Subject: Adapter to put M.2 cards into U.2 drive bays

Hello,

Our customers run small servers and storage units whose bays take 2.5-inch U.2 drives, but the SSDs they can buy easily are M.2 cards. We want an adapter that holds one M.2 2280 NVMe card (key M) and that the host treats as an ordinary U.2 drive. We expect to sell 10,000 a year, without the card. It is a mid-priced product.

It must fit the 15 mm class of SFF-8201: 69.85 ±0.25 mm wide, at most 100.45 mm long and 15 mm high. The host's carrier uses M3 threads 14 and 90.6 mm from the plug end. Those in the sides are 3 mm above the bottom and at least 3 mm deep; those underneath are 61.72 mm apart and at least 2.5 mm deep. The plug follows SFF-8639 and SFF-8223, with its tongue 4.8 mm off the middle and 3.5 mm above the bottom. Please stay under 120 g without the card.

Cards may be single- or double-sided, with chips up to 1.5 mm high on either face. They need 3.3 V ±5%, 2.5 A steady and 3 A at peak, and all four PCIe lanes. The bay supplies 12 V. Drives are changed with the host running, and the card's supply must be up within 100 ms.

The bay's air is at 35 °C and moves along the drive at about 2 m/s. The card's controller gives off about 4.5 W and should stay below 85 °C at full load.

Customers fit the card themselves at a bench, with a small cross screwdriver. It shouldn't be possible to close the unit the wrong way round.

We have a machine shop and a board assembly line, and regular suppliers for sheet metal, plastics moulding, castings, extrusions, die-cut parts, finishing, connectors and fasteners.

Regards,
Purchasing, storage accessories

# The design

**What the bay and the card fix**

The bay fixes the outside, the eight mounting threads and the plug. The card fixes its socket and a screw 80 mm from its plug-in edge. What remains is to stack everything in 15 mm, get the heat out and convert the power.

At 2.5 A and 3.3 V the card takes 8.25 W. With the converter's loss I design for 9 W. The mechanical loads are the plug's mating force, the carrier's screws and whatever presses on the card to cool it.

**Why the case is closed and finned**

The cheapest layout is an open frame with the card in the air stream. The card's two faces have 2 × 22 × 80 = 3,520 mm². At 20 W/m²K, 8.25 W would warm them by 8.25 / (20 × 0.00352) = 117 K. That is far too hot in 35 °C air.

A closed aluminium case, with the chips pressed against it through soft pads, uses its whole outside. The finned top has about 12,200 mm², the sides 4,300 and the floor 7,000. At the same 20 W/m²K, 9 W gives 9 / (20 × 0.0235) = 19 K. Allowing for warmed air and uneven spreading, I estimate 60 °C at the case and 75 °C at the controller, still to be tested.

**Spending 15 mm of height**

The plug's tongue is 3.5 mm above the bottom. The right-angle plug hangs under the board, whose underside is therefore at 5.2 mm. Putting the plug on top of the board fails, because its housing reaches down to 0.4 mm and leaves no room for board and floor.

From there the stack is:
- board 1.0, to 6.2 mm
- room under the card 2.5, to 8.7 mm
- card 0.8, to 9.5 mm
- chips and pads 2.0, to 11.5 mm
- cover plate 1.2, to 12.7 mm
- fins 1.7, to 14.4 mm

The last 0.6 mm lets the cover bow under the pads. A common 1.6 mm board would put the top of a 1.5 mm chip at 11.6 mm, inside the cover plate, so the board is 1.0 mm.

**Pressing on a card that bends**

Held only at its ends, the card has a stiffness of about 384EI/5L³ = 3 N/mm under a spread load, taking E as 22 GPa. The pads are squeezed by only 0.3 mm, so the card would bend away at about 1 N. It needs backing.

Two firm silicone pads, 1.25 mm each, just fill the 2.5 mm under a single-sided card. A double-sided card takes one. A rib on the tray's floor, 56 mm long, carries the board beneath them.

The thermal pads are soft gap filler of 3 W/mK, 0.8 and 0.5 mm thick. Over 1.0 mm chips the two layers are squeezed from 1.3 to 1.0 mm, or 23% before the cover bows. Chips above 1.2 mm take the 0.8 mm pad alone. All pads are 12 × 70 mm, so one steel-rule outline cuts them all.

**A tray that carries everything**

The tray holds the carrier's threads, the board and the cover. Milling it from a 100 × 70 × 13 mm block would start from 245 g of aluminium and turn most of it into chips. Thin sheet would need a bush at every M3 thread. At 10,000 a year a die casting in A380 pays for its tool and gives posts, shelves and ribs at once.

Casting asks for draft and even walls. The walls are 1.0 to 1.25 mm thick, with 3° inside. Twelve grooves, 1.8 mm deep, leave 1.4 mm of floor above them. They save about 12 × 4.5 × 90 mm³, or 13 g; without them the unit would be close to the 120 g limit. The plug's opening runs out through the floor, so the two die halves form it without a slide.

The side lands are cast with stock and faced to 69.85 mm. The rear end is faced to 100.2 mm from the plug end, which leaves 0.9 mm of wall at the rim. The holes are then drilled and tapped, and the tray is tumbled and painted with its threads masked.

**A cover that fits one way**

The cover is extruded 6063, which conducts about twice as well as the casting alloy and anodises evenly. It has 34 fins, 0.9 mm thick at 2.4 mm pitch. Their faces add 34 × 2 × 1.7 × 49 = 5,700 mm² to a plate of 6,500.

The fins run across the width, so the flat strips for the screws at both ends come straight from the extrusion. The price is that the fins stand across the air. Nine lengthwise channels, 2 mm wide, are milled to let it through.

A thick belly is milled down to two ribs, 1.2 mm high, that flank the card and stiffen the plate. Turned round, the wider rib would lie over the card with its face at 10.3 mm, while even 1.0 mm chips reach 10.5 mm. Two tabs, 26.7 mm off the middle of the length, therefore drop into notches in the tray's rim; turned round, they rest on the rim and hold the cover 1.2 mm up.

**From 12 V and four lanes to the card**

A linear regulator would burn (12 − 3.3) × 2.5 = 22 W, so a step-down converter makes the 3.3 V. For changing drives live, the plug's ground and precharge blades are 0.5 mm longer and meet first, and a soft-start switch then ramps the 12 V.

U.2 and M.2 both carry PCIe, so no bridge chip is needed. The socket's housing starts 1.2 mm behind the plug's in plan, which keeps the lanes short. The board has four layers, both inner ones ground. The program leaves out its tracks and small parts, the converter and the switch among them.

**What is bought**

The plug, the 4.2 mm high socket, the solder standoff and all screws are bought. The standoff's shoulder is as high as the card, so the card screw seats on it and doesn't crush the notch. The screw's 4.3 mm head laps the 3.5 mm notch by 0.4 mm. The case screws are M2 with cross recesses. Those in the cover have 3.7 mm of thread in the posts.

**Putting it together**

1. Reflow the board and test its supply and link.
2. Tilt the board into the tray, plug first, lower it and drive four screws.
3. Stick on the backing pads. Slide the card in at about 20°, press it level and drive its screw.
4. Lay the thermal pads on the chips, adhesive up, so that they stay on the cover from then on.
5. Lower the cover, tabs in notches, and drive four screws.

The customer does steps 3 to 5.

**Check against the brief**

- Width: met, faced to 69.85 mm; the ±0.25 mm allowed leaves room for paint.
- Length: met at nominal size, with the tray's rear end faced to 100.2 mm. The board's 0.1 mm of play can push the plug's tip forward, and the plug has 0.05 mm of its own in its solder holes, which makes 100.35 mm. A tray left at 100.4 mm would reach 100.55 mm, a miss. The 0.1 mm to spare under 100.45 mm is for paint and cutting, whose tolerances must be set to fit it, and the length is to be tested on the first assembled units.
- Height: 14.4 mm unloaded; with the cover bowed, not yet shown to stay within 15 mm, and to be tested. With 1.5 mm chips on both faces and stiff pads, I estimate up to 64 N. Under 2.0 mm fins that would bow the cover by 0.39 mm and miss: 12.7 + 2.0 + 0.39 = 15.09 mm. The fins are therefore 1.7 mm high. A 2.4 mm strip of plate with its fin then has a second moment of area of 2.8 mm⁴ instead of 3.8, so the bow is at most 0.39 × 3.8 / 2.8 = 0.53 mm, and the height 12.7 + 1.7 + 0.53 = 14.93 mm. That leaves only 0.07 mm for paint, the floor's own bow and the casting's tolerance, which together can exceed it, so softer pads or higher ribs under the cover must reduce the bow. Chips of 1.2 mm under both thermal layers squeeze them as hard, so they are to be tested too. The 1,000 mm² of fin given up costs under 1 K.
- Mounting threads: places met, and the holes are all 5.2 mm deep. Side and bottom holes cross, so a side thread is whole for only its first 2.6 mm and a bottom one for 1.5 mm, short of the 3 and 2.5 mm asked for. Their strength is to be tested, and a carrier should use one set. The brief's own places and depths make them cross, as the bottom holes start (69.85 − 61.72) / 2 − 1.5 = 2.6 mm from the side, and the side holes 3 − 1.5 = 1.5 mm above the bottom. Any drive with both sets shares this, but the miss stays open: the buyer must say whether the shorter threads will do or one set can go.
- Plug position: met at nominal size; the board can shift 0.1 mm round its screws before they are tightened, and the plug 0.05 mm in the board before it is soldered. Both have still to be compared with SFF-8223's tolerance.
- Single- and double-sided cards: to be tested. One backing pad leaves a gap of 0.25 mm under 1.0 mm chips on the lower face, so such a card bends before it is backed and its thermal pads press less. It needs a backing pad of 2.5 − 1.0 = 1.5 mm, which isn't in the model yet.
- Mass: met, about 105 g of the 120 g allowed, before the board's small parts, which add a few grams.
- Controller below 85 °C: to be tested; estimate 75 °C.
- 3.3 V ±5% at 3 A, supply within 100 ms, live changing and four lanes: not shown. The circuit must first be worked out, with the converter's rating and the switch's ramp time, and then be tested.
- Cover one way round: not met for certain. On a turned cover the screws still catch 3.7 − 1.2 = 2.5 mm of thread and could pull it down. The posts at one end must move, with their holes in the cover, so that a turned cover finds no thread.
- Card fitted with a cross screwdriver: met, as all its screws have cross recesses. The customer must still choose the pad layers to suit the card.
- Mid price: not costed.

Two more points remain. Paint and anodising mean that the cover isn't reliably bonded to the tray electrically; the post tops and the cover's faces on them must be left bare. The adapter also has no latch of its own and relies on the carrier's.

design.py (build123d, millimetres) builds the pieces and their assembly, and ends with product, the parts list, where each made piece names the folder of its shop programs. Its other words: bodies: what moves as one, the first standing still; joins: how the copies of a body hold; joints: a tree, each at 0 in the pose drawn; after: joints that move first; holds_by: the pair that keeps a setting, or hand, or load; stops: copies that meet at the end of a range; order: each copy with the way it comes from, and how far; show: about six seconds of the product at work; comes_out: pulls right out; prop: only held or worked on; yearly: how many are made in a year; spec: the ratings, loads, sizes and flows of such a product; turn: leaves its place by turning; tools: tool points with their payload.

FILE: design.py
"""M.2 to U.2 adapter: a 2.5-inch case of the 15 mm class for one M.2 2280 card."""
from math import copysign, cos, radians, sin, tan

from build123d import *


# Drive outline and mounting holes, SFF-8201; y = 0 is the tip of the plug
WIDTH, LENGTH = 69.85, 100.2
MOUNT_Y, MOUNT_Z, MOUNT_D, MOUNT_PITCH, LEAD_IN_D = (14, 90.6), 3, 3, 0.5, 3.3
MOUNT_SPAN = 61.72  # the holes underneath
MOUNTS = [(side * MOUNT_SPAN / 2, y) for y in MOUNT_Y for side in (-1, 1)]

# Tray
TRAY_L, TRAY_R, REAR_STOCK = 100, 2.5, 0.2  # as cast
MID = LENGTH + REAR_STOCK - TRAY_L / 2
PARTING, SEAT, RIM = 9.8, 11.5, 12.7
FLOOR, SHELF = 3.2, 5.2
RIM_WALL, ROOM_R, ROOT_R = 1.1, 1.5, 0.8
DRAFT_RIM, DRAFT_SKIRT, DRAFT_LAND, DRAFT_CORE = 1.5, 4, 1, 3
ROOM_W, ROOM_L = WIDTH - 2 * RIM_WALL, TRAY_L - 2 * RIM_WALL
LAND_L, LAND_STOCK = 7.6, 0.6
POST_R, POST_X, POST_Y = 2.1, 31.2, 46.25
POSTS = [(side * POST_X, MID + end * POST_Y) for end in (-1, 1) for side in (-1, 1)]
POST_HOLE_DEPTH, SIDE_HOLE_DEPTH = 5.8, 5.2
MOUNT_SHELF_R, BOARD_SHELF_R = 2.8, 2.2
RIB_W, RIB_L = 2.4, 56
NOTCH_Y, NOTCH_L = 23.7, 11.8
LEDGE_X, LEDGE_L, LEDGE_R = 32.8, 13.4, 1
GROOVE_X, GROOVE_PITCH, GROOVE_W, GROOVE_DEPTH, GROOVE_R, GROOVE_DRAFT = 31.4, 5, 3, 1.8, 0.6, 15
GROOVES, FOOT_L = 12, 5
OPENING_W, OPENING_H = 46.8, 5.7
OPENING_STEP, OPENING_L, OPENING_NECK, OPENING_R = 6, 13.5, 43.8, 1.2

# Cover
COVER_GAP, COVER_R, COVER_T = 0.3, 2, RIM - SEAT
COVER_W, COVER_L = ROOM_W - 2 * COVER_GAP, ROOM_L - 2 * COVER_GAP
TAB_OUT, TAB_L = 1.2, 8.2
FINS, FIN_Y, FIN_PITCH, FIN_T, FIN_H, FIN_R = 34, 8.6, 2.4, 0.9, 1.7, 0.4
CHANNELS, CHANNEL_PITCH, CHANNEL_W = 9, 6.9, 2
HOLE_D, SINK_D = 2.4, 4.2
COVER_RIBS, COVER_RIB_L, COVER_RIB_H = [(-28.5, -23), (1, 13)], 90, 1.2  # from x to x

# Screws, all M2
SCREW_D, SCREW_PITCH = 2, 0.4
COVER_SCREW_L, BOARD_SCREW_L, CARD_SCREW_L = 5, 4, 3
PAN_HEAD, BINDING_HEAD = (4, 1.6), (4.3, 1.2)  # across and high, ISO 7045 and JIS B 1111
HEAD_D, HEAD_H = 3.8, 1.2  # countersunk head, ISO 7046
HEAD_TOP = RIM + HEAD_H - (SINK_D - SCREW_D) / 2

# Board
BOARD_W, BOARD_L, BOARD_T, BOARD_R = 66.2, 96.2, 1, 1.2
BOARD_TOP = SHELF + BOARD_T
BOARD_HOLE_D, CUTOUT_R, PEG_PLAY = 2.2, 2.8, 0.1
BOARD_SCREWS = [(-28.8, 8.4), (22.6, 5.4), (27, 94), (-27, 94)]
RELIEF_X, RELIEF_Y = 32.1, 31.6
WINDOW_X, WINDOW_W, WINDOW_R, WINDOWS = 20.4, 4.4, 0.8, [(25, 39.8), (53.7, 67.3), (76, 83.8)]

# U.2 plug, SFF-8639, placed by SFF-8223; x from the middle of its tongue
PLUG_X, PLUG_LOW = -4.8, 0.4
TONGUE_W, TONGUE_T, TONGUE_L, TONGUE_Z = 33.4, 1.23, 5.4, 3.5
KEY_X, KEY_W, KEY_T = 5.1, 4.9, 1
GUIDE_L = 3.4
GUIDE = [(18.6, 0.4), (22.5, 0.4), (22.5, 4.5), (21.3, 4.5), (21.3, 5.2), (18.6, 5.2), (18.6, 3.7), (19.3, 3.7), (19.3, 4.6), (20.6, 4.6), (20.6, 1.2), (18.6, 1.2)]
PLUG_W, PLUG_L = 42.6, 10.4
RECEPTACLE_W = 37.2  # room between the guides for the host's receptacle
LEG_D, LEGS = 1.2, [(-20.4, 7.9), (20.4, 7.9)]
FINE_PITCH, COARSE_PITCH = 0.8, 1.27
UPPER_X = [(19.5 - i) * FINE_PITCH for i in range(40)]
LOWER_X = [(12.5 - i) * COARSE_PITCH for i in (*range(7), *range(11, 26))]
KEY_PINS_X = [KEY_X + (2.5 - i) * FINE_PITCH for i in range(6)]
# Ground and precharge blades are longer, and meet first
EARLY_X = [UPPER_X[i] for i in (2, 5, 8, 10, 13, 16, 18, 21, 24, 27, 30, 33, 36)] + [LOWER_X[i] for i in (0, 3, 6, 9, 10, 11, 12, 13, 16, 18, 19)]

# Socket, key M, and 2280 card, PCI Express M.2; x and y from the middle of the card's plug-in edge
CARD_X, CARD_Y = -11, 14.7
CARD_W, CARD_L, CARD_T, CARD_Z, CARD_NOTCH_D = 22, 80, 0.8, 2.5, 3.5
EDGE_W, EDGE_L, SLOT_KEY_X, SLOT_KEY_W, SLOT_KEY_L = 19.85, 4, -6.125, 1.2, 3.5
CARD_TILT, DATUM_Y = 20, 1.75
SOCKET_H, SOCKET_BACK, SOCKET_ROOF, SOCKET_LIP = 4.2, -3.1, 2.7, 3.6
SOCKET_PEGS = {10: 1.1, -10: 1.6}  # x and hole diameter
SOCKET_X = {pin: (38 - pin) * 0.25 for pin in range(1, 76) if not 59 <= pin <= 66}
STANDOFF_D, STANDOFF_HOLE_D, SHOULDER_D = 5.5, 3.7, 3.1
CHIP_H = 1
CONTROLLER, CONTROLLER_AT = (16.4, 19), (0.7, 15)
MEMORY, MEMORY_AT = (6.6, 12.4), (-0.8, 37.8)
FLASH, FLASH_AT = (13.2, 12.2), [(0.8, 56.9), (0.8, 69.9)]

PAD_W, PAD_L, PAD_R = 12, 70, 1
PAD_T, THIN_PAD_T, BACKING_T = 0.8, 0.5, CARD_Z / 2
PAD_AT = (CARD_X, CARD_Y + CARD_L / 2)

ON_FLOOR = (Align.CENTER, Align.CENTER, Align.MIN)
FROM_FRONT = (Align.CENTER, Align.MIN, Align.MIN)
ON_EDGE = (Align.CENTER, Align.MIN)


def upright(part):
    return part.faces().filter_by(lambda face: abs(face.normal_at().Z) < 0.001)


def rising(edges):
    return edges.filter_by(lambda edge: edge.bounding_box().size.Z > 1)


def corner_blocks(holes, radius):
    """Blocks that are rounded about the holes and run out into the nearest corner of the tray."""
    reach = TRAY_L / 8
    with BuildSketch() as blocks:
        with Locations([(x + copysign(reach / 2, x), y + copysign(reach / 2, y - MID)) for x, y in holes]):
            RectangleRounded(reach + 2 * radius, reach + 2 * radius, radius)
    return blocks.sketch


def tray_room():
    """The inside of the tray, round its posts, shelves, rib and ledges."""
    lean = tan(radians(DRAFT_CORE))
    with BuildPart() as room:
        with BuildSketch(Plane.XY.offset(FLOOR)), Locations((0, MID)):
            RectangleRounded(ROOM_W, ROOM_L, ROOM_R)
        extrude(amount=RIM - FLOOR)
        draft(upright(room), Plane.XY.offset(RIM), -DRAFT_CORE)
        # Posts for the cover, shelves for the board's screws and the mounting holes
        for holes, radius, top, blend in ((POSTS, POST_R, SEAT, ROOM_R), (BOARD_SCREWS, BOARD_SHELF_R, SHELF, 0), (MOUNTS, MOUNT_SHELF_R, SHELF, LEDGE_R)):
            with BuildSketch(Plane.XY.offset(FLOOR)):
                add(corner_blocks(holes, radius + (top - FLOOR) * lean))
            extrude(amount=top - FLOOR, taper=DRAFT_CORE, mode=Mode.SUBTRACT)
            if blend:
                fillet(rising(room.edges(Select.NEW)), blend)
        # A rib carries the board under the card
        with BuildSketch(Plane.XY.offset(FLOOR)), Locations(PAD_AT):
            SlotOverall(RIB_L, RIB_W, rotation=90)
        extrude(amount=SHELF - FLOOR, taper=DRAFT_CORE, mode=Mode.SUBTRACT)
        fillet(room.faces().sort_by(Axis.Z)[0].edges(), ROOT_R)
        # Ledges behind the notches
        spread = (SEAT - FLOOR) * lean
        with BuildSketch(Plane.XY.offset(FLOOR)), Locations((WIDTH / 2, NOTCH_Y), (-WIDTH / 2, NOTCH_Y)):
            RectangleRounded(WIDTH - 2 * LEDGE_X + 2 * spread, LEDGE_L + 2 * spread, LEDGE_R)
        extrude(amount=SEAT - FLOOR, taper=DRAFT_CORE, mode=Mode.SUBTRACT)
    return room.part


def plug_opening():
    """The opening for the plug, through the front wall and the floor."""
    with BuildPart() as opening:
        with BuildSketch(), Locations((PLUG_X, 0)):
            RectangleRounded(OPENING_W, 2 * OPENING_STEP, OPENING_R)
        extrude(amount=OPENING_H, taper=DRAFT_CORE)
        fillet(opening.edges().group_by(Axis.Z)[-1], ROOT_R)
        with BuildSketch(), Locations((PLUG_X, 0)):
            RectangleRounded(OPENING_NECK, 2 * OPENING_L, OPENING_R)
        extrude(amount=OPENING_H, taper=DRAFT_CORE)
    return opening.part


def tray_casting():
    with BuildPart() as tray:
        with BuildSketch(), Locations((0, MID)):
            RectangleRounded(WIDTH, TRAY_L, TRAY_R)
        extrude(amount=PARTING)
        draft(upright(tray), Plane.XY.offset(PARTING), -DRAFT_SKIRT)
        extrude(tray.faces().sort_by(Axis.Z)[-1], amount=RIM - PARTING, taper=DRAFT_RIM)
        # Lands round the side holes, with stock for facing
        for y in MOUNT_Y:
            with BuildPart() as land:
                with Locations((0, y)):
                    Box(WIDTH + 2 * LAND_STOCK, LAND_L, PARTING, align=ON_FLOOR)
                draft(upright(land), Plane.XY.offset(PARTING), -DRAFT_LAND)
        add(tray_room(), mode=Mode.SUBTRACT)
        add(plug_opening(), mode=Mode.SUBTRACT)
        # Notches for the cover's tabs
        with BuildSketch(Plane.YZ), Locations((NOTCH_Y, RIM)):
            Trapezoid(NOTCH_L, RIM - SEAT, 90 - DRAFT_CORE, align=ON_EDGE, rotation=180)
        extrude(amount=WIDTH, both=True, mode=Mode.SUBTRACT)
        # Cooling grooves underneath; the outermost is broken by the feet round the mounting holes
        lines = [GROOVE_X - i * GROOVE_PITCH for i in range(GROOVES)]
        with BuildPart(mode=Mode.SUBTRACT) as grooves:
            with BuildSketch():
                with Locations([(x, MID) for x in lines]):
                    Rectangle(GROOVE_W, TRAY_L + GROOVE_W)
                with Locations([(x, y) for x in lines for hole_x, y in MOUNTS if abs(hole_x - x) < GROOVE_PITCH / 2]):
                    Rectangle(GROOVE_PITCH, FOOT_L, mode=Mode.SUBTRACT)
            extrude(amount=GROOVE_DEPTH, taper=GROOVE_DRAFT)
            fillet(grooves.edges().filter_by(lambda edge: edge.center().Z > 0.1), GROOVE_R)
    return tray.part


def make_tray():
    with BuildPart() as tray:
        add(tray_casting())
        # The lands are faced to the drive's width, and bear on the host's carrier
        with Locations((WIDTH, MID), (-WIDTH, MID)):
            Box(WIDTH, TRAY_L, RIM, align=ON_FLOOR, mode=Mode.SUBTRACT)
        # The rear end is faced to the drive's length
        with Locations((0, LENGTH)):
            Box(WIDTH, TRAY_L, 2 * RIM, align=FROM_FRONT, mode=Mode.SUBTRACT)
        with Locations([(x, y, SEAT) for x, y in POSTS]):
            Hole(SCREW_D / 2, POST_HOLE_DEPTH)
        with Locations([(x, y, SHELF) for x, y in BOARD_SCREWS]):
            Hole(SCREW_D / 2, SHELF)
        with Locations([Plane((x, y, 0), z_dir=(0, 0, -1)) for x, y in MOUNTS]):
            CounterSinkHole(MOUNT_D / 2, LEAD_IN_D / 2, SHELF, counter_sink_angle=90)
        with Locations([Plane((side * WIDTH / 2, y, MOUNT_Z), z_dir=(side, 0, 0)) for y in MOUNT_Y for side in (-1, 1)]):
            CounterSinkHole(MOUNT_D / 2, LEAD_IN_D / 2, SIDE_HOLE_DEPTH, counter_sink_angle=90)
    return tray.part


def cover_section(length):
    """Plate and fins as extruded, in y and z."""
    with BuildSketch() as section:
        with Locations([(FIN_Y + i * FIN_PITCH, COVER_T) for i in range(FINS)]):
            Rectangle(FIN_T, FIN_H, align=ON_EDGE)
        fillet(section.vertices().group_by(Axis.Y)[-1], FIN_R)
        with Locations((MID, 0)):
            Rectangle(length, COVER_T, align=ON_EDGE)
    return section.sketch


def cover_outline():
    """The plate with its two tabs, which let it in one way round only."""
    with BuildSketch() as outline:
        with Locations((0, MID)):
            Rectangle(COVER_W, COVER_L)
        for side in (-1, 1):
            with Locations((side * COVER_W / 2, NOTCH_Y)):
                Trapezoid(TAB_L + 2 * TAB_OUT, TAB_OUT, 45, align=ON_EDGE, rotation=-90 * side)
        fillet(outline.vertices(), COVER_R)
    return outline.sketch


def make_cover():
    with BuildPart() as cover:
        with BuildSketch(Plane.YZ):
            add(cover_section(COVER_L - 2 * COVER_R))
        extrude(amount=COVER_W / 2, both=True)
        extrude(cover_outline(), amount=COVER_T)
        with Locations((0, MID, COVER_T)), GridLocations(CHANNEL_PITCH, 0, CHANNELS, 1):
            Box(CHANNEL_W, COVER_L, FIN_H, align=ON_FLOOR, mode=Mode.SUBTRACT)
        # Two ribs underneath flank the card, and keep the plate flat against the pads
        for left, right in COVER_RIBS:
            with Locations((left, MID)):
                Box(right - left, COVER_RIB_L, COVER_RIB_H, align=(Align.MIN, Align.CENTER, Align.MAX))
        with Locations([(x, y, COVER_T) for x, y in POSTS]):
            CounterSinkHole(HOLE_D / 2, SINK_D / 2, counter_sink_angle=90)
    return cover.part


def board_outline():
    """The board with its windows, cut away at posts, ledges, the mounting holes and the plug's tongue."""
    with BuildSketch() as outline:
        with Locations((0, MID)):
            Rectangle(BOARD_W, BOARD_L)
        add(corner_blocks(POSTS, CUTOUT_R), mode=Mode.SUBTRACT)
        for x, y in MOUNTS:
            SlotCenterPoint((copysign(WIDTH / 2, x), y), (x, y), 2 * CUTOUT_R, mode=Mode.SUBTRACT)
        add(corner_blocks(MOUNTS[2:], BOARD_R), mode=Mode.SUBTRACT)
        with Locations((WIDTH / 2, MOUNT_Y[0]), (-WIDTH / 2, MOUNT_Y[0])):
            RectangleRounded(WIDTH - 2 * RELIEF_X, RELIEF_Y - MOUNT_Y[0], WINDOW_R, align=ON_EDGE, mode=Mode.SUBTRACT)
        with Locations((PLUG_X, 0)):
            RectangleRounded(RECEPTACLE_W, 2 * TONGUE_L, WINDOW_R, mode=Mode.SUBTRACT)
        corners = outline.vertices().filter_by(lambda v: abs(v.X) > RELIEF_X - 0.1 or abs(v.Y - MID) > BOARD_L / 2 - 0.1)
        fillet(corners.filter_by(lambda v: abs(v.Y - RELIEF_Y) > BOARD_R), BOARD_R)
        for start, end in WINDOWS:
            with Locations((WINDOW_X, start)):
                RectangleRounded(WINDOW_W, end - start, WINDOW_R, align=ON_EDGE, mode=Mode.SUBTRACT)
    return outline.sketch


def make_board():
    with BuildPart() as board:
        extrude(board_outline(), amount=BOARD_T)
        with Locations(BOARD_SCREWS):
            Hole(BOARD_HOLE_D / 2)
        with Locations((PLUG_X, 0)), Locations(LEGS):
            Hole(LEG_D / 2)
        for x, hole_d in SOCKET_PEGS.items():
            with Locations((CARD_X + x, CARD_Y + DATUM_Y)):
                Hole(hole_d / 2)
        with Locations((CARD_X, CARD_Y + CARD_L)):
            Hole(STANDOFF_HOLE_D / 2)
    return board.part


def make_pad(thickness):
    with BuildPart() as pad:
        with BuildSketch():
            RectangleRounded(PAD_W, PAD_L, PAD_R)
        extrude(amount=thickness)
    return pad.part


def make_plug_contacts():
    # Forty blades on the tongue and twenty-eight under it
    tip, stagger, thick = 0.4, 0.5, 0.2
    top, under = TONGUE_Z + TONGUE_T / 2 - thick, TONGUE_Z - TONGUE_T / 2
    with BuildPart() as contacts:
        for row, z, wide in ((UPPER_X, top, 0.5), (LOWER_X, under, 0.84), (KEY_PINS_X, under - KEY_T, 0.5)):
            for x in row:
                start = tip if x in EARLY_X else tip + stagger
                with Locations((x, start, z)):
                    Box(wide, TONGUE_L - start, thick, align=FROM_FRONT)
    return contacts.part


def make_plug():
    # Housing and its two metal anchors as one piece, without the contacts' solder tails
    with BuildPart() as plug:
        with Locations((0, 0, TONGUE_Z - TONGUE_T / 2)):
            Box(TONGUE_W, TONGUE_L, TONGUE_T, align=FROM_FRONT)
        chamfer(plug.edges().group_by(Axis.Y)[0], 0.3)
        with Locations((KEY_X, 0, TONGUE_Z - TONGUE_T / 2 - KEY_T)):
            Box(KEY_W, TONGUE_L, KEY_T + TONGUE_T / 2, align=FROM_FRONT)
        # A channel at each end takes the receptacle's guide post
        with BuildSketch(Plane.XZ):
            Polygon(*GUIDE, align=None)
            mirror(about=Plane.YZ)
        extrude(amount=-TONGUE_L)
        with Locations((0, TONGUE_L, PLUG_LOW)):
            Box(PLUG_W, PLUG_L - TONGUE_L, SHELF - PLUG_LOW, align=FROM_FRONT)
        with Locations((PLUG_W, GUIDE_L), (-PLUG_W, GUIDE_L)):
            Box(PLUG_W, PLUG_L, SHELF, align=FROM_FRONT, mode=Mode.SUBTRACT)
        with Locations([(x, y, SHELF) for x, y in LEGS]):
            Cylinder((LEG_D - PEG_PLAY) / 2, BOARD_T, align=ON_FLOOR)
        add(make_plug_contacts(), mode=Mode.SUBTRACT)
    return plug.part


def make_socket():
    # Housing and solder tails as one piece, without its anchors and the spring arms inside
    top, rise, strip, tail = CARD_Z + CARD_T, tan(radians(CARD_TILT + 5)), 0.2, 1
    odd, even = ([x for pin, x in SOCKET_X.items() if pin % 2 == row] for row in (1, 0))
    with BuildPart() as socket:
        with Locations((0, SOCKET_BACK)):
            Box(CARD_W, SOCKET_ROOF - SOCKET_BACK, SOCKET_H, align=FROM_FRONT)
            Box(CARD_W, SOCKET_LIP - SOCKET_BACK, CARD_Z, align=FROM_FRONT)
        # The slot lets the card in tilted, and grips it when it lies level
        with BuildSketch(Plane.YZ):
            Polygon((0, CARD_Z - CARD_T), (DATUM_Y, CARD_Z - CARD_T), (SOCKET_ROOF, CARD_Z), (SOCKET_ROOF, top + (SOCKET_ROOF - DATUM_Y) * rise), (DATUM_Y, top), (0, top), align=None)
        extrude(amount=EDGE_W / 2 + PEG_PLAY, both=True, mode=Mode.SUBTRACT)
        with Locations((SLOT_KEY_X, 0)):
            Box(SLOT_KEY_W - PEG_PLAY, SOCKET_ROOF, SOCKET_H, align=FROM_FRONT)
        with Locations([(x, 0, SOCKET_H - strip) for x in odd]):
            Box(strip, DATUM_Y, strip, align=FROM_FRONT, mode=Mode.SUBTRACT)
        with Locations([(x, SOCKET_BACK - strip) for x in odd]):
            Box(strip, strip, top, align=FROM_FRONT)
        with Locations([(x, SOCKET_BACK - tail) for x in odd] + [(x, SOCKET_LIP) for x in even]):
            Box(strip, tail, strip, align=FROM_FRONT)
        for x, hole_d in SOCKET_PEGS.items():
            with Locations((x, DATUM_Y)):
                Cylinder((hole_d - PEG_PLAY) / 2, 2 * CARD_T)
    return socket.part


def make_standoff():
    with BuildPart() as standoff:
        Cylinder(STANDOFF_D / 2, CARD_Z, align=ON_FLOOR)
        # The shoulder stands in the card's notch, as high as the card: the screw seats on it and doesn't crush the notch's rim
        Cylinder(SHOULDER_D / 2, CARD_Z + CARD_T, align=ON_FLOOR)
        Cylinder((STANDOFF_HOLE_D - PEG_PLAY) / 2, 2 * BOARD_T)
        Hole(SCREW_D / 2)
    return standoff.part


def make_ssd():
    # The user's card without its small parts
    with BuildPart() as card:
        with BuildSketch():
            Rectangle(EDGE_W, CARD_L, align=ON_EDGE)
            with Locations((0, EDGE_L)):
                Rectangle(CARD_W, CARD_L - EDGE_L, align=ON_EDGE)
            with Locations((SLOT_KEY_X, 0)):
                SlotOverall(2 * SLOT_KEY_L, SLOT_KEY_W, rotation=90, mode=Mode.SUBTRACT)
            with Locations((0, CARD_L)):
                Circle(CARD_NOTCH_D / 2, mode=Mode.SUBTRACT)
        extrude(amount=CARD_T)
        with BuildSketch(Plane.XY.offset(CARD_T)):
            with Locations(MEMORY_AT):
                Rectangle(*MEMORY)
            with Locations(FLASH_AT):
                Rectangle(*FLASH)
        extrude(amount=CHIP_H)
    return card.part


def make_ssd_controller():
    with BuildPart() as chip:
        Box(*CONTROLLER, CHIP_H, align=ON_FLOOR)
    return chip.part


def cross_recess(top):
    with BuildPart() as recess:
        with BuildSketch(Plane.XZ), Locations((0, top)):
            Trapezoid(2.2, 1.1, 55, align=ON_EDGE, rotation=180)
        extrude(amount=0.25, both=True)
        add(recess.part.rotate(Axis.Z, 90))
    return recess.part

def make_cover_screw():
    """ISO 7046, from the top of its head."""
    rim = HEAD_H - (HEAD_D - SCREW_D) / 2
    with BuildPart() as screw:
        with BuildSketch(Plane.XZ):
            Polygon((0, 0), (0, -COVER_SCREW_L), (SCREW_D / 2, -COVER_SCREW_L), (SCREW_D / 2, -HEAD_H), (HEAD_D / 2, -rim), (HEAD_D / 2, 0), align=None)
        revolve(axis=Axis.Z)
        add(cross_recess(0), mode=Mode.SUBTRACT)
    return screw.part


def make_pan_screw(length, head_d, head_h):
    """From the underside of its head."""
    with BuildPart() as screw:
        Cylinder(head_d / 2, head_h, align=ON_FLOOR)
        fillet(screw.edges().sort_by(Axis.Z)[-1], head_h / 2)
        with Locations((0, 0, -length)):
            Cylinder(SCREW_D / 2, length, align=ON_FLOOR)
        add(cross_recess(head_h), mode=Mode.SUBTRACT)
    return screw.part

if __name__ == "__main__":
    backing, cover_screw, board_screw = make_pad(BACKING_T), make_cover_screw(), make_pan_screw(BOARD_SCREW_L, *PAN_HEAD)
    at_socket = Pos(CARD_X, CARD_Y, BOARD_TOP)
    on_card = at_socket * Pos(0, 0, CARD_Z + CARD_T)
    assembly = Compound(children=[
        make_tray(),  # Tray-1
        Pos(0, 0, SEAT) * make_cover(),  # Heat sink cover-1
        *[Pos(x, y, HEAD_TOP) * cover_screw for x, y in POSTS],  # Cover screw
        Pos(0, 0, SHELF) * make_board(),  # Board-1
        *[Pos(x, y, BOARD_TOP) * board_screw for x, y in BOARD_SCREWS],  # Board screw
        Pos(PLUG_X, 0) * make_plug(),  # Plug-1
        Pos(PLUG_X, 0) * make_plug_contacts(),  # Plug contacts-1
        at_socket * make_socket(),  # Socket-1
        at_socket * Pos(0, CARD_L) * make_standoff(),  # Standoff-1
        at_socket * Pos(0, 0, CARD_Z) * make_ssd(),  # SSD-1
        on_card * Pos(CONTROLLER_AT) * make_ssd_controller(),  # SSD controller-1
        on_card * Pos(0, CARD_L) * make_pan_screw(CARD_SCREW_L, *BINDING_HEAD),  # Card screw-1
        Pos(*PAD_AT, SEAT - THIN_PAD_T - PAD_T) * make_pad(PAD_T),  # Thermal pad-1
        Pos(*PAD_AT, SEAT - THIN_PAD_T) * make_pad(THIN_PAD_T),  # Thin thermal pad-1
        *[Pos(*PAD_AT, BOARD_TOP + layer * BACKING_T) * backing for layer in (0, 1)],  # Backing pad
    ])

UP, PADS = [0, 0, 1], ["Thermal pad-1", "Thin thermal pad-1"]
PLUG = "U.2 plug SFF-8639, 68 contacts, right angle"
# To change the card, the four screws come out and the cover is lifted off.
LIFT = 40
UNDONE = {f"cover screw {n}": (LIFT + COVER_SCREW_L + 1) / SCREW_PITCH * 360 for n in (1, 2, 3, 4)}
product = {
    "name": "M.2 to U.2 SSD adapter",
    "yearly": 10000,
    "pieces": {
        "Tray": {"folder": "tray", "material": "aluminium A380", "finish": "#2a2a2c paint"},
        "Heat sink cover": {"folder": "cover", "material": "aluminium 6063-T6", "finish": "#262628 anodised"},
        "Board": {"folder": "board", "material": "FR4", "finish": "#1f9a58 plastic"},
        "Thermal pad": {"folder": "thermal_pad", "material": "silicone", "finish": "grey rubber"},
        "Thin thermal pad": {"folder": "thin_thermal_pad", "material": "silicone", "finish": "grey rubber"},
        "Backing pad": {"folder": "backing_pad", "material": "silicone", "finish": "black rubber"},
        "Cover screw": {"bought": f"countersunk screw ISO 7046 M2x{COVER_SCREW_L}, cross recess, with locking patch", "material": "steel", "finish": "blackened steel",
                        "threads": [{"male": True, "d": SCREW_D, "pitch": SCREW_PITCH, "from": [0, 0, -HEAD_H], "to": [0, 0, -COVER_SCREW_L]}]},
        "Board screw": {"bought": f"ISO7045 M2x{BOARD_SCREW_L} with locking patch", "finish": "nickel"},
        "Card screw": {"bought": f"binding head screw JIS B 1111 M2x{CARD_SCREW_L}, cross recess, with locking patch", "material": "steel", "finish": "nickel",
                       "threads": [{"male": True, "d": SCREW_D, "pitch": SCREW_PITCH, "from": [0, 0, 0], "to": [0, 0, -CARD_SCREW_L]}]},
        "Plug": {"bought": PLUG, "material": "LCP V0", "finish": "black plastic", "grams": 2},
        "Plug contacts": {"bought": PLUG, "material": "phosphor bronze", "finish": "gold"},
        "Socket": {"bought": "M.2 socket key M, 67 contacts, 4.2 high", "material": "LCP V0", "finish": "black plastic", "grams": 0.8},
        "Standoff": {"bought": "M.2 solder standoff M2, 2.5 high, shoulder 0.8", "material": "brass", "finish": "tin", "grams": 0.4,
                     "threads": [{"male": False, "d": SCREW_D, "pitch": SCREW_PITCH, "from": [0, 0, CARD_Z + CARD_T], "to": [0, 0, -BOARD_T]}]},
        "SSD": {"bought": "M.2 2280 NVMe SSD card, flash and memory 3.5 W", "material": "FR4", "finish": "black plastic", "grams": 7, "prop": True},
        # The controller is part of the user's card, a silicon chip under a plated copper lid
        "SSD controller": {"bought": "NVMe controller chip 4.5 W", "material": "copper", "finish": "nickel", "grams": 1, "prop": True},
    },
    "bodies": {"case": ["Tray-1"], "cover": ["Heat sink cover-1", *PADS], **{name: [f"Cover screw-{n}"] for n, name in enumerate(UNDONE, 1)}},
    "joints": [
        {"name": "cover", "type": "slide", "on": "case", "moves": "cover", "at": [0, MID, SEAT], "axis": UP, "range": [0, LIFT],
         "comes_out": True, "holds_by": "hand", "after": UNDONE},  # shut, its screws hold it; lifted off, it is loose in the hand
        *[{"name": name, "type": "screw", "on": "case", "moves": name, "at": [x, y, RIM], "axis": UP, "pitch": SCREW_PITCH, "range": [0, turn], "comes_out": True}
          for (name, turn), (x, y) in zip(UNDONE.items(), POSTS)],
    ],
    "stops": [{"joint": "cover", "at": 0, "between": ["Heat sink cover-1", "Tray-1"]}],
    "show": [{"move": UNDONE, "seconds": 1.5}, {"move": {"cover": LIFT}, "seconds": 1.5},
             {"move": {"cover": 0}, "seconds": 1.5}, {"move": dict.fromkeys(UNDONE, 0), "seconds": 1.5}],
    "joins": [
        *[[part, "Board-1", "solder"] for part in ("Plug-1", "Socket-1", "Standoff-1")],
        ["SSD controller-1", "SSD-1", "solder"],
        ["Thin thermal pad-1", "Heat sink cover-1", "glue"], [*PADS, "glue"],
        ["Backing pad-1", "Board-1", "glue"], ["Backing pad-2", "Backing pad-1", "glue"],
    ],
    # The card comes whole, and it is the user who fits card, card screw and pads
    "order": [
        {"group": "board", "steps": [
            {"put": ["Board-1"]},
            {"put": ["Plug-1", "Plug contacts-1"], "from": [0, 0, -1], "travel": 10},
            {"put": ["Socket-1"], "from": UP, "travel": 10},
            {"put": ["Standoff-1"], "from": UP, "travel": 10}]},
        {"group": "card", "steps": [{"put": ["SSD-1"]}, {"put": ["SSD controller-1"], "from": UP, "travel": 10}]},
        {"put": ["Tray-1"]},
        {"put": ["@board"], "turn": {"at": [0, MID - BOARD_L / 2, SHELF], "axis": [1, 0, 0], "angle": 6}, "path": [[0, 2, 0], [0, 0, 25]]},
        {"put": [f"Board screw-{n}" for n in (1, 2, 3, 4)], "from": UP, "travel": 20},
        *[{"put": [f"Backing pad-{n}"], "from": UP, "travel": 15} for n in (1, 2)],
        {"put": ["@card"], "turn": {"at": [0, CARD_Y + DATUM_Y, BOARD_TOP + CARD_Z + CARD_T], "axis": [1, 0, 0], "angle": CARD_TILT},
         "from": [0, cos(radians(CARD_TILT)), sin(radians(CARD_TILT))], "travel": 25},
        {"put": ["Card screw-1"], "from": UP, "travel": 15},
        *[{"put": [pad], "from": UP, "travel": 15} for pad in PADS],
        {"put": ["Heat sink cover-1"], "from": UP, "travel": 25},
        {"put": [f"Cover screw-{n}" for n in (1, 2, 3, 4)], "from": UP, "travel": 15},
    ],
    "spec": {
        "size": [LENGTH, WIDTH, 15], "grams": 105, "volts": 12, "watts": 9,  # the height is the class's limit, the mass without card
        "mates": [["Tray-1", "drive 2.5"], ["SSD-1", "M.2 card"]],
        # It is pulled by the host's carrier, which has the latch and comes off with a screwdriver
        "swap": {"pull": [0, 1, 0], "grip": "Tray-1", "tools": True},
        "air": {"in": [0, 1, 0], "watts": 9, "rise": 15, "m_s": 2, "inlet": 35},
    },
}
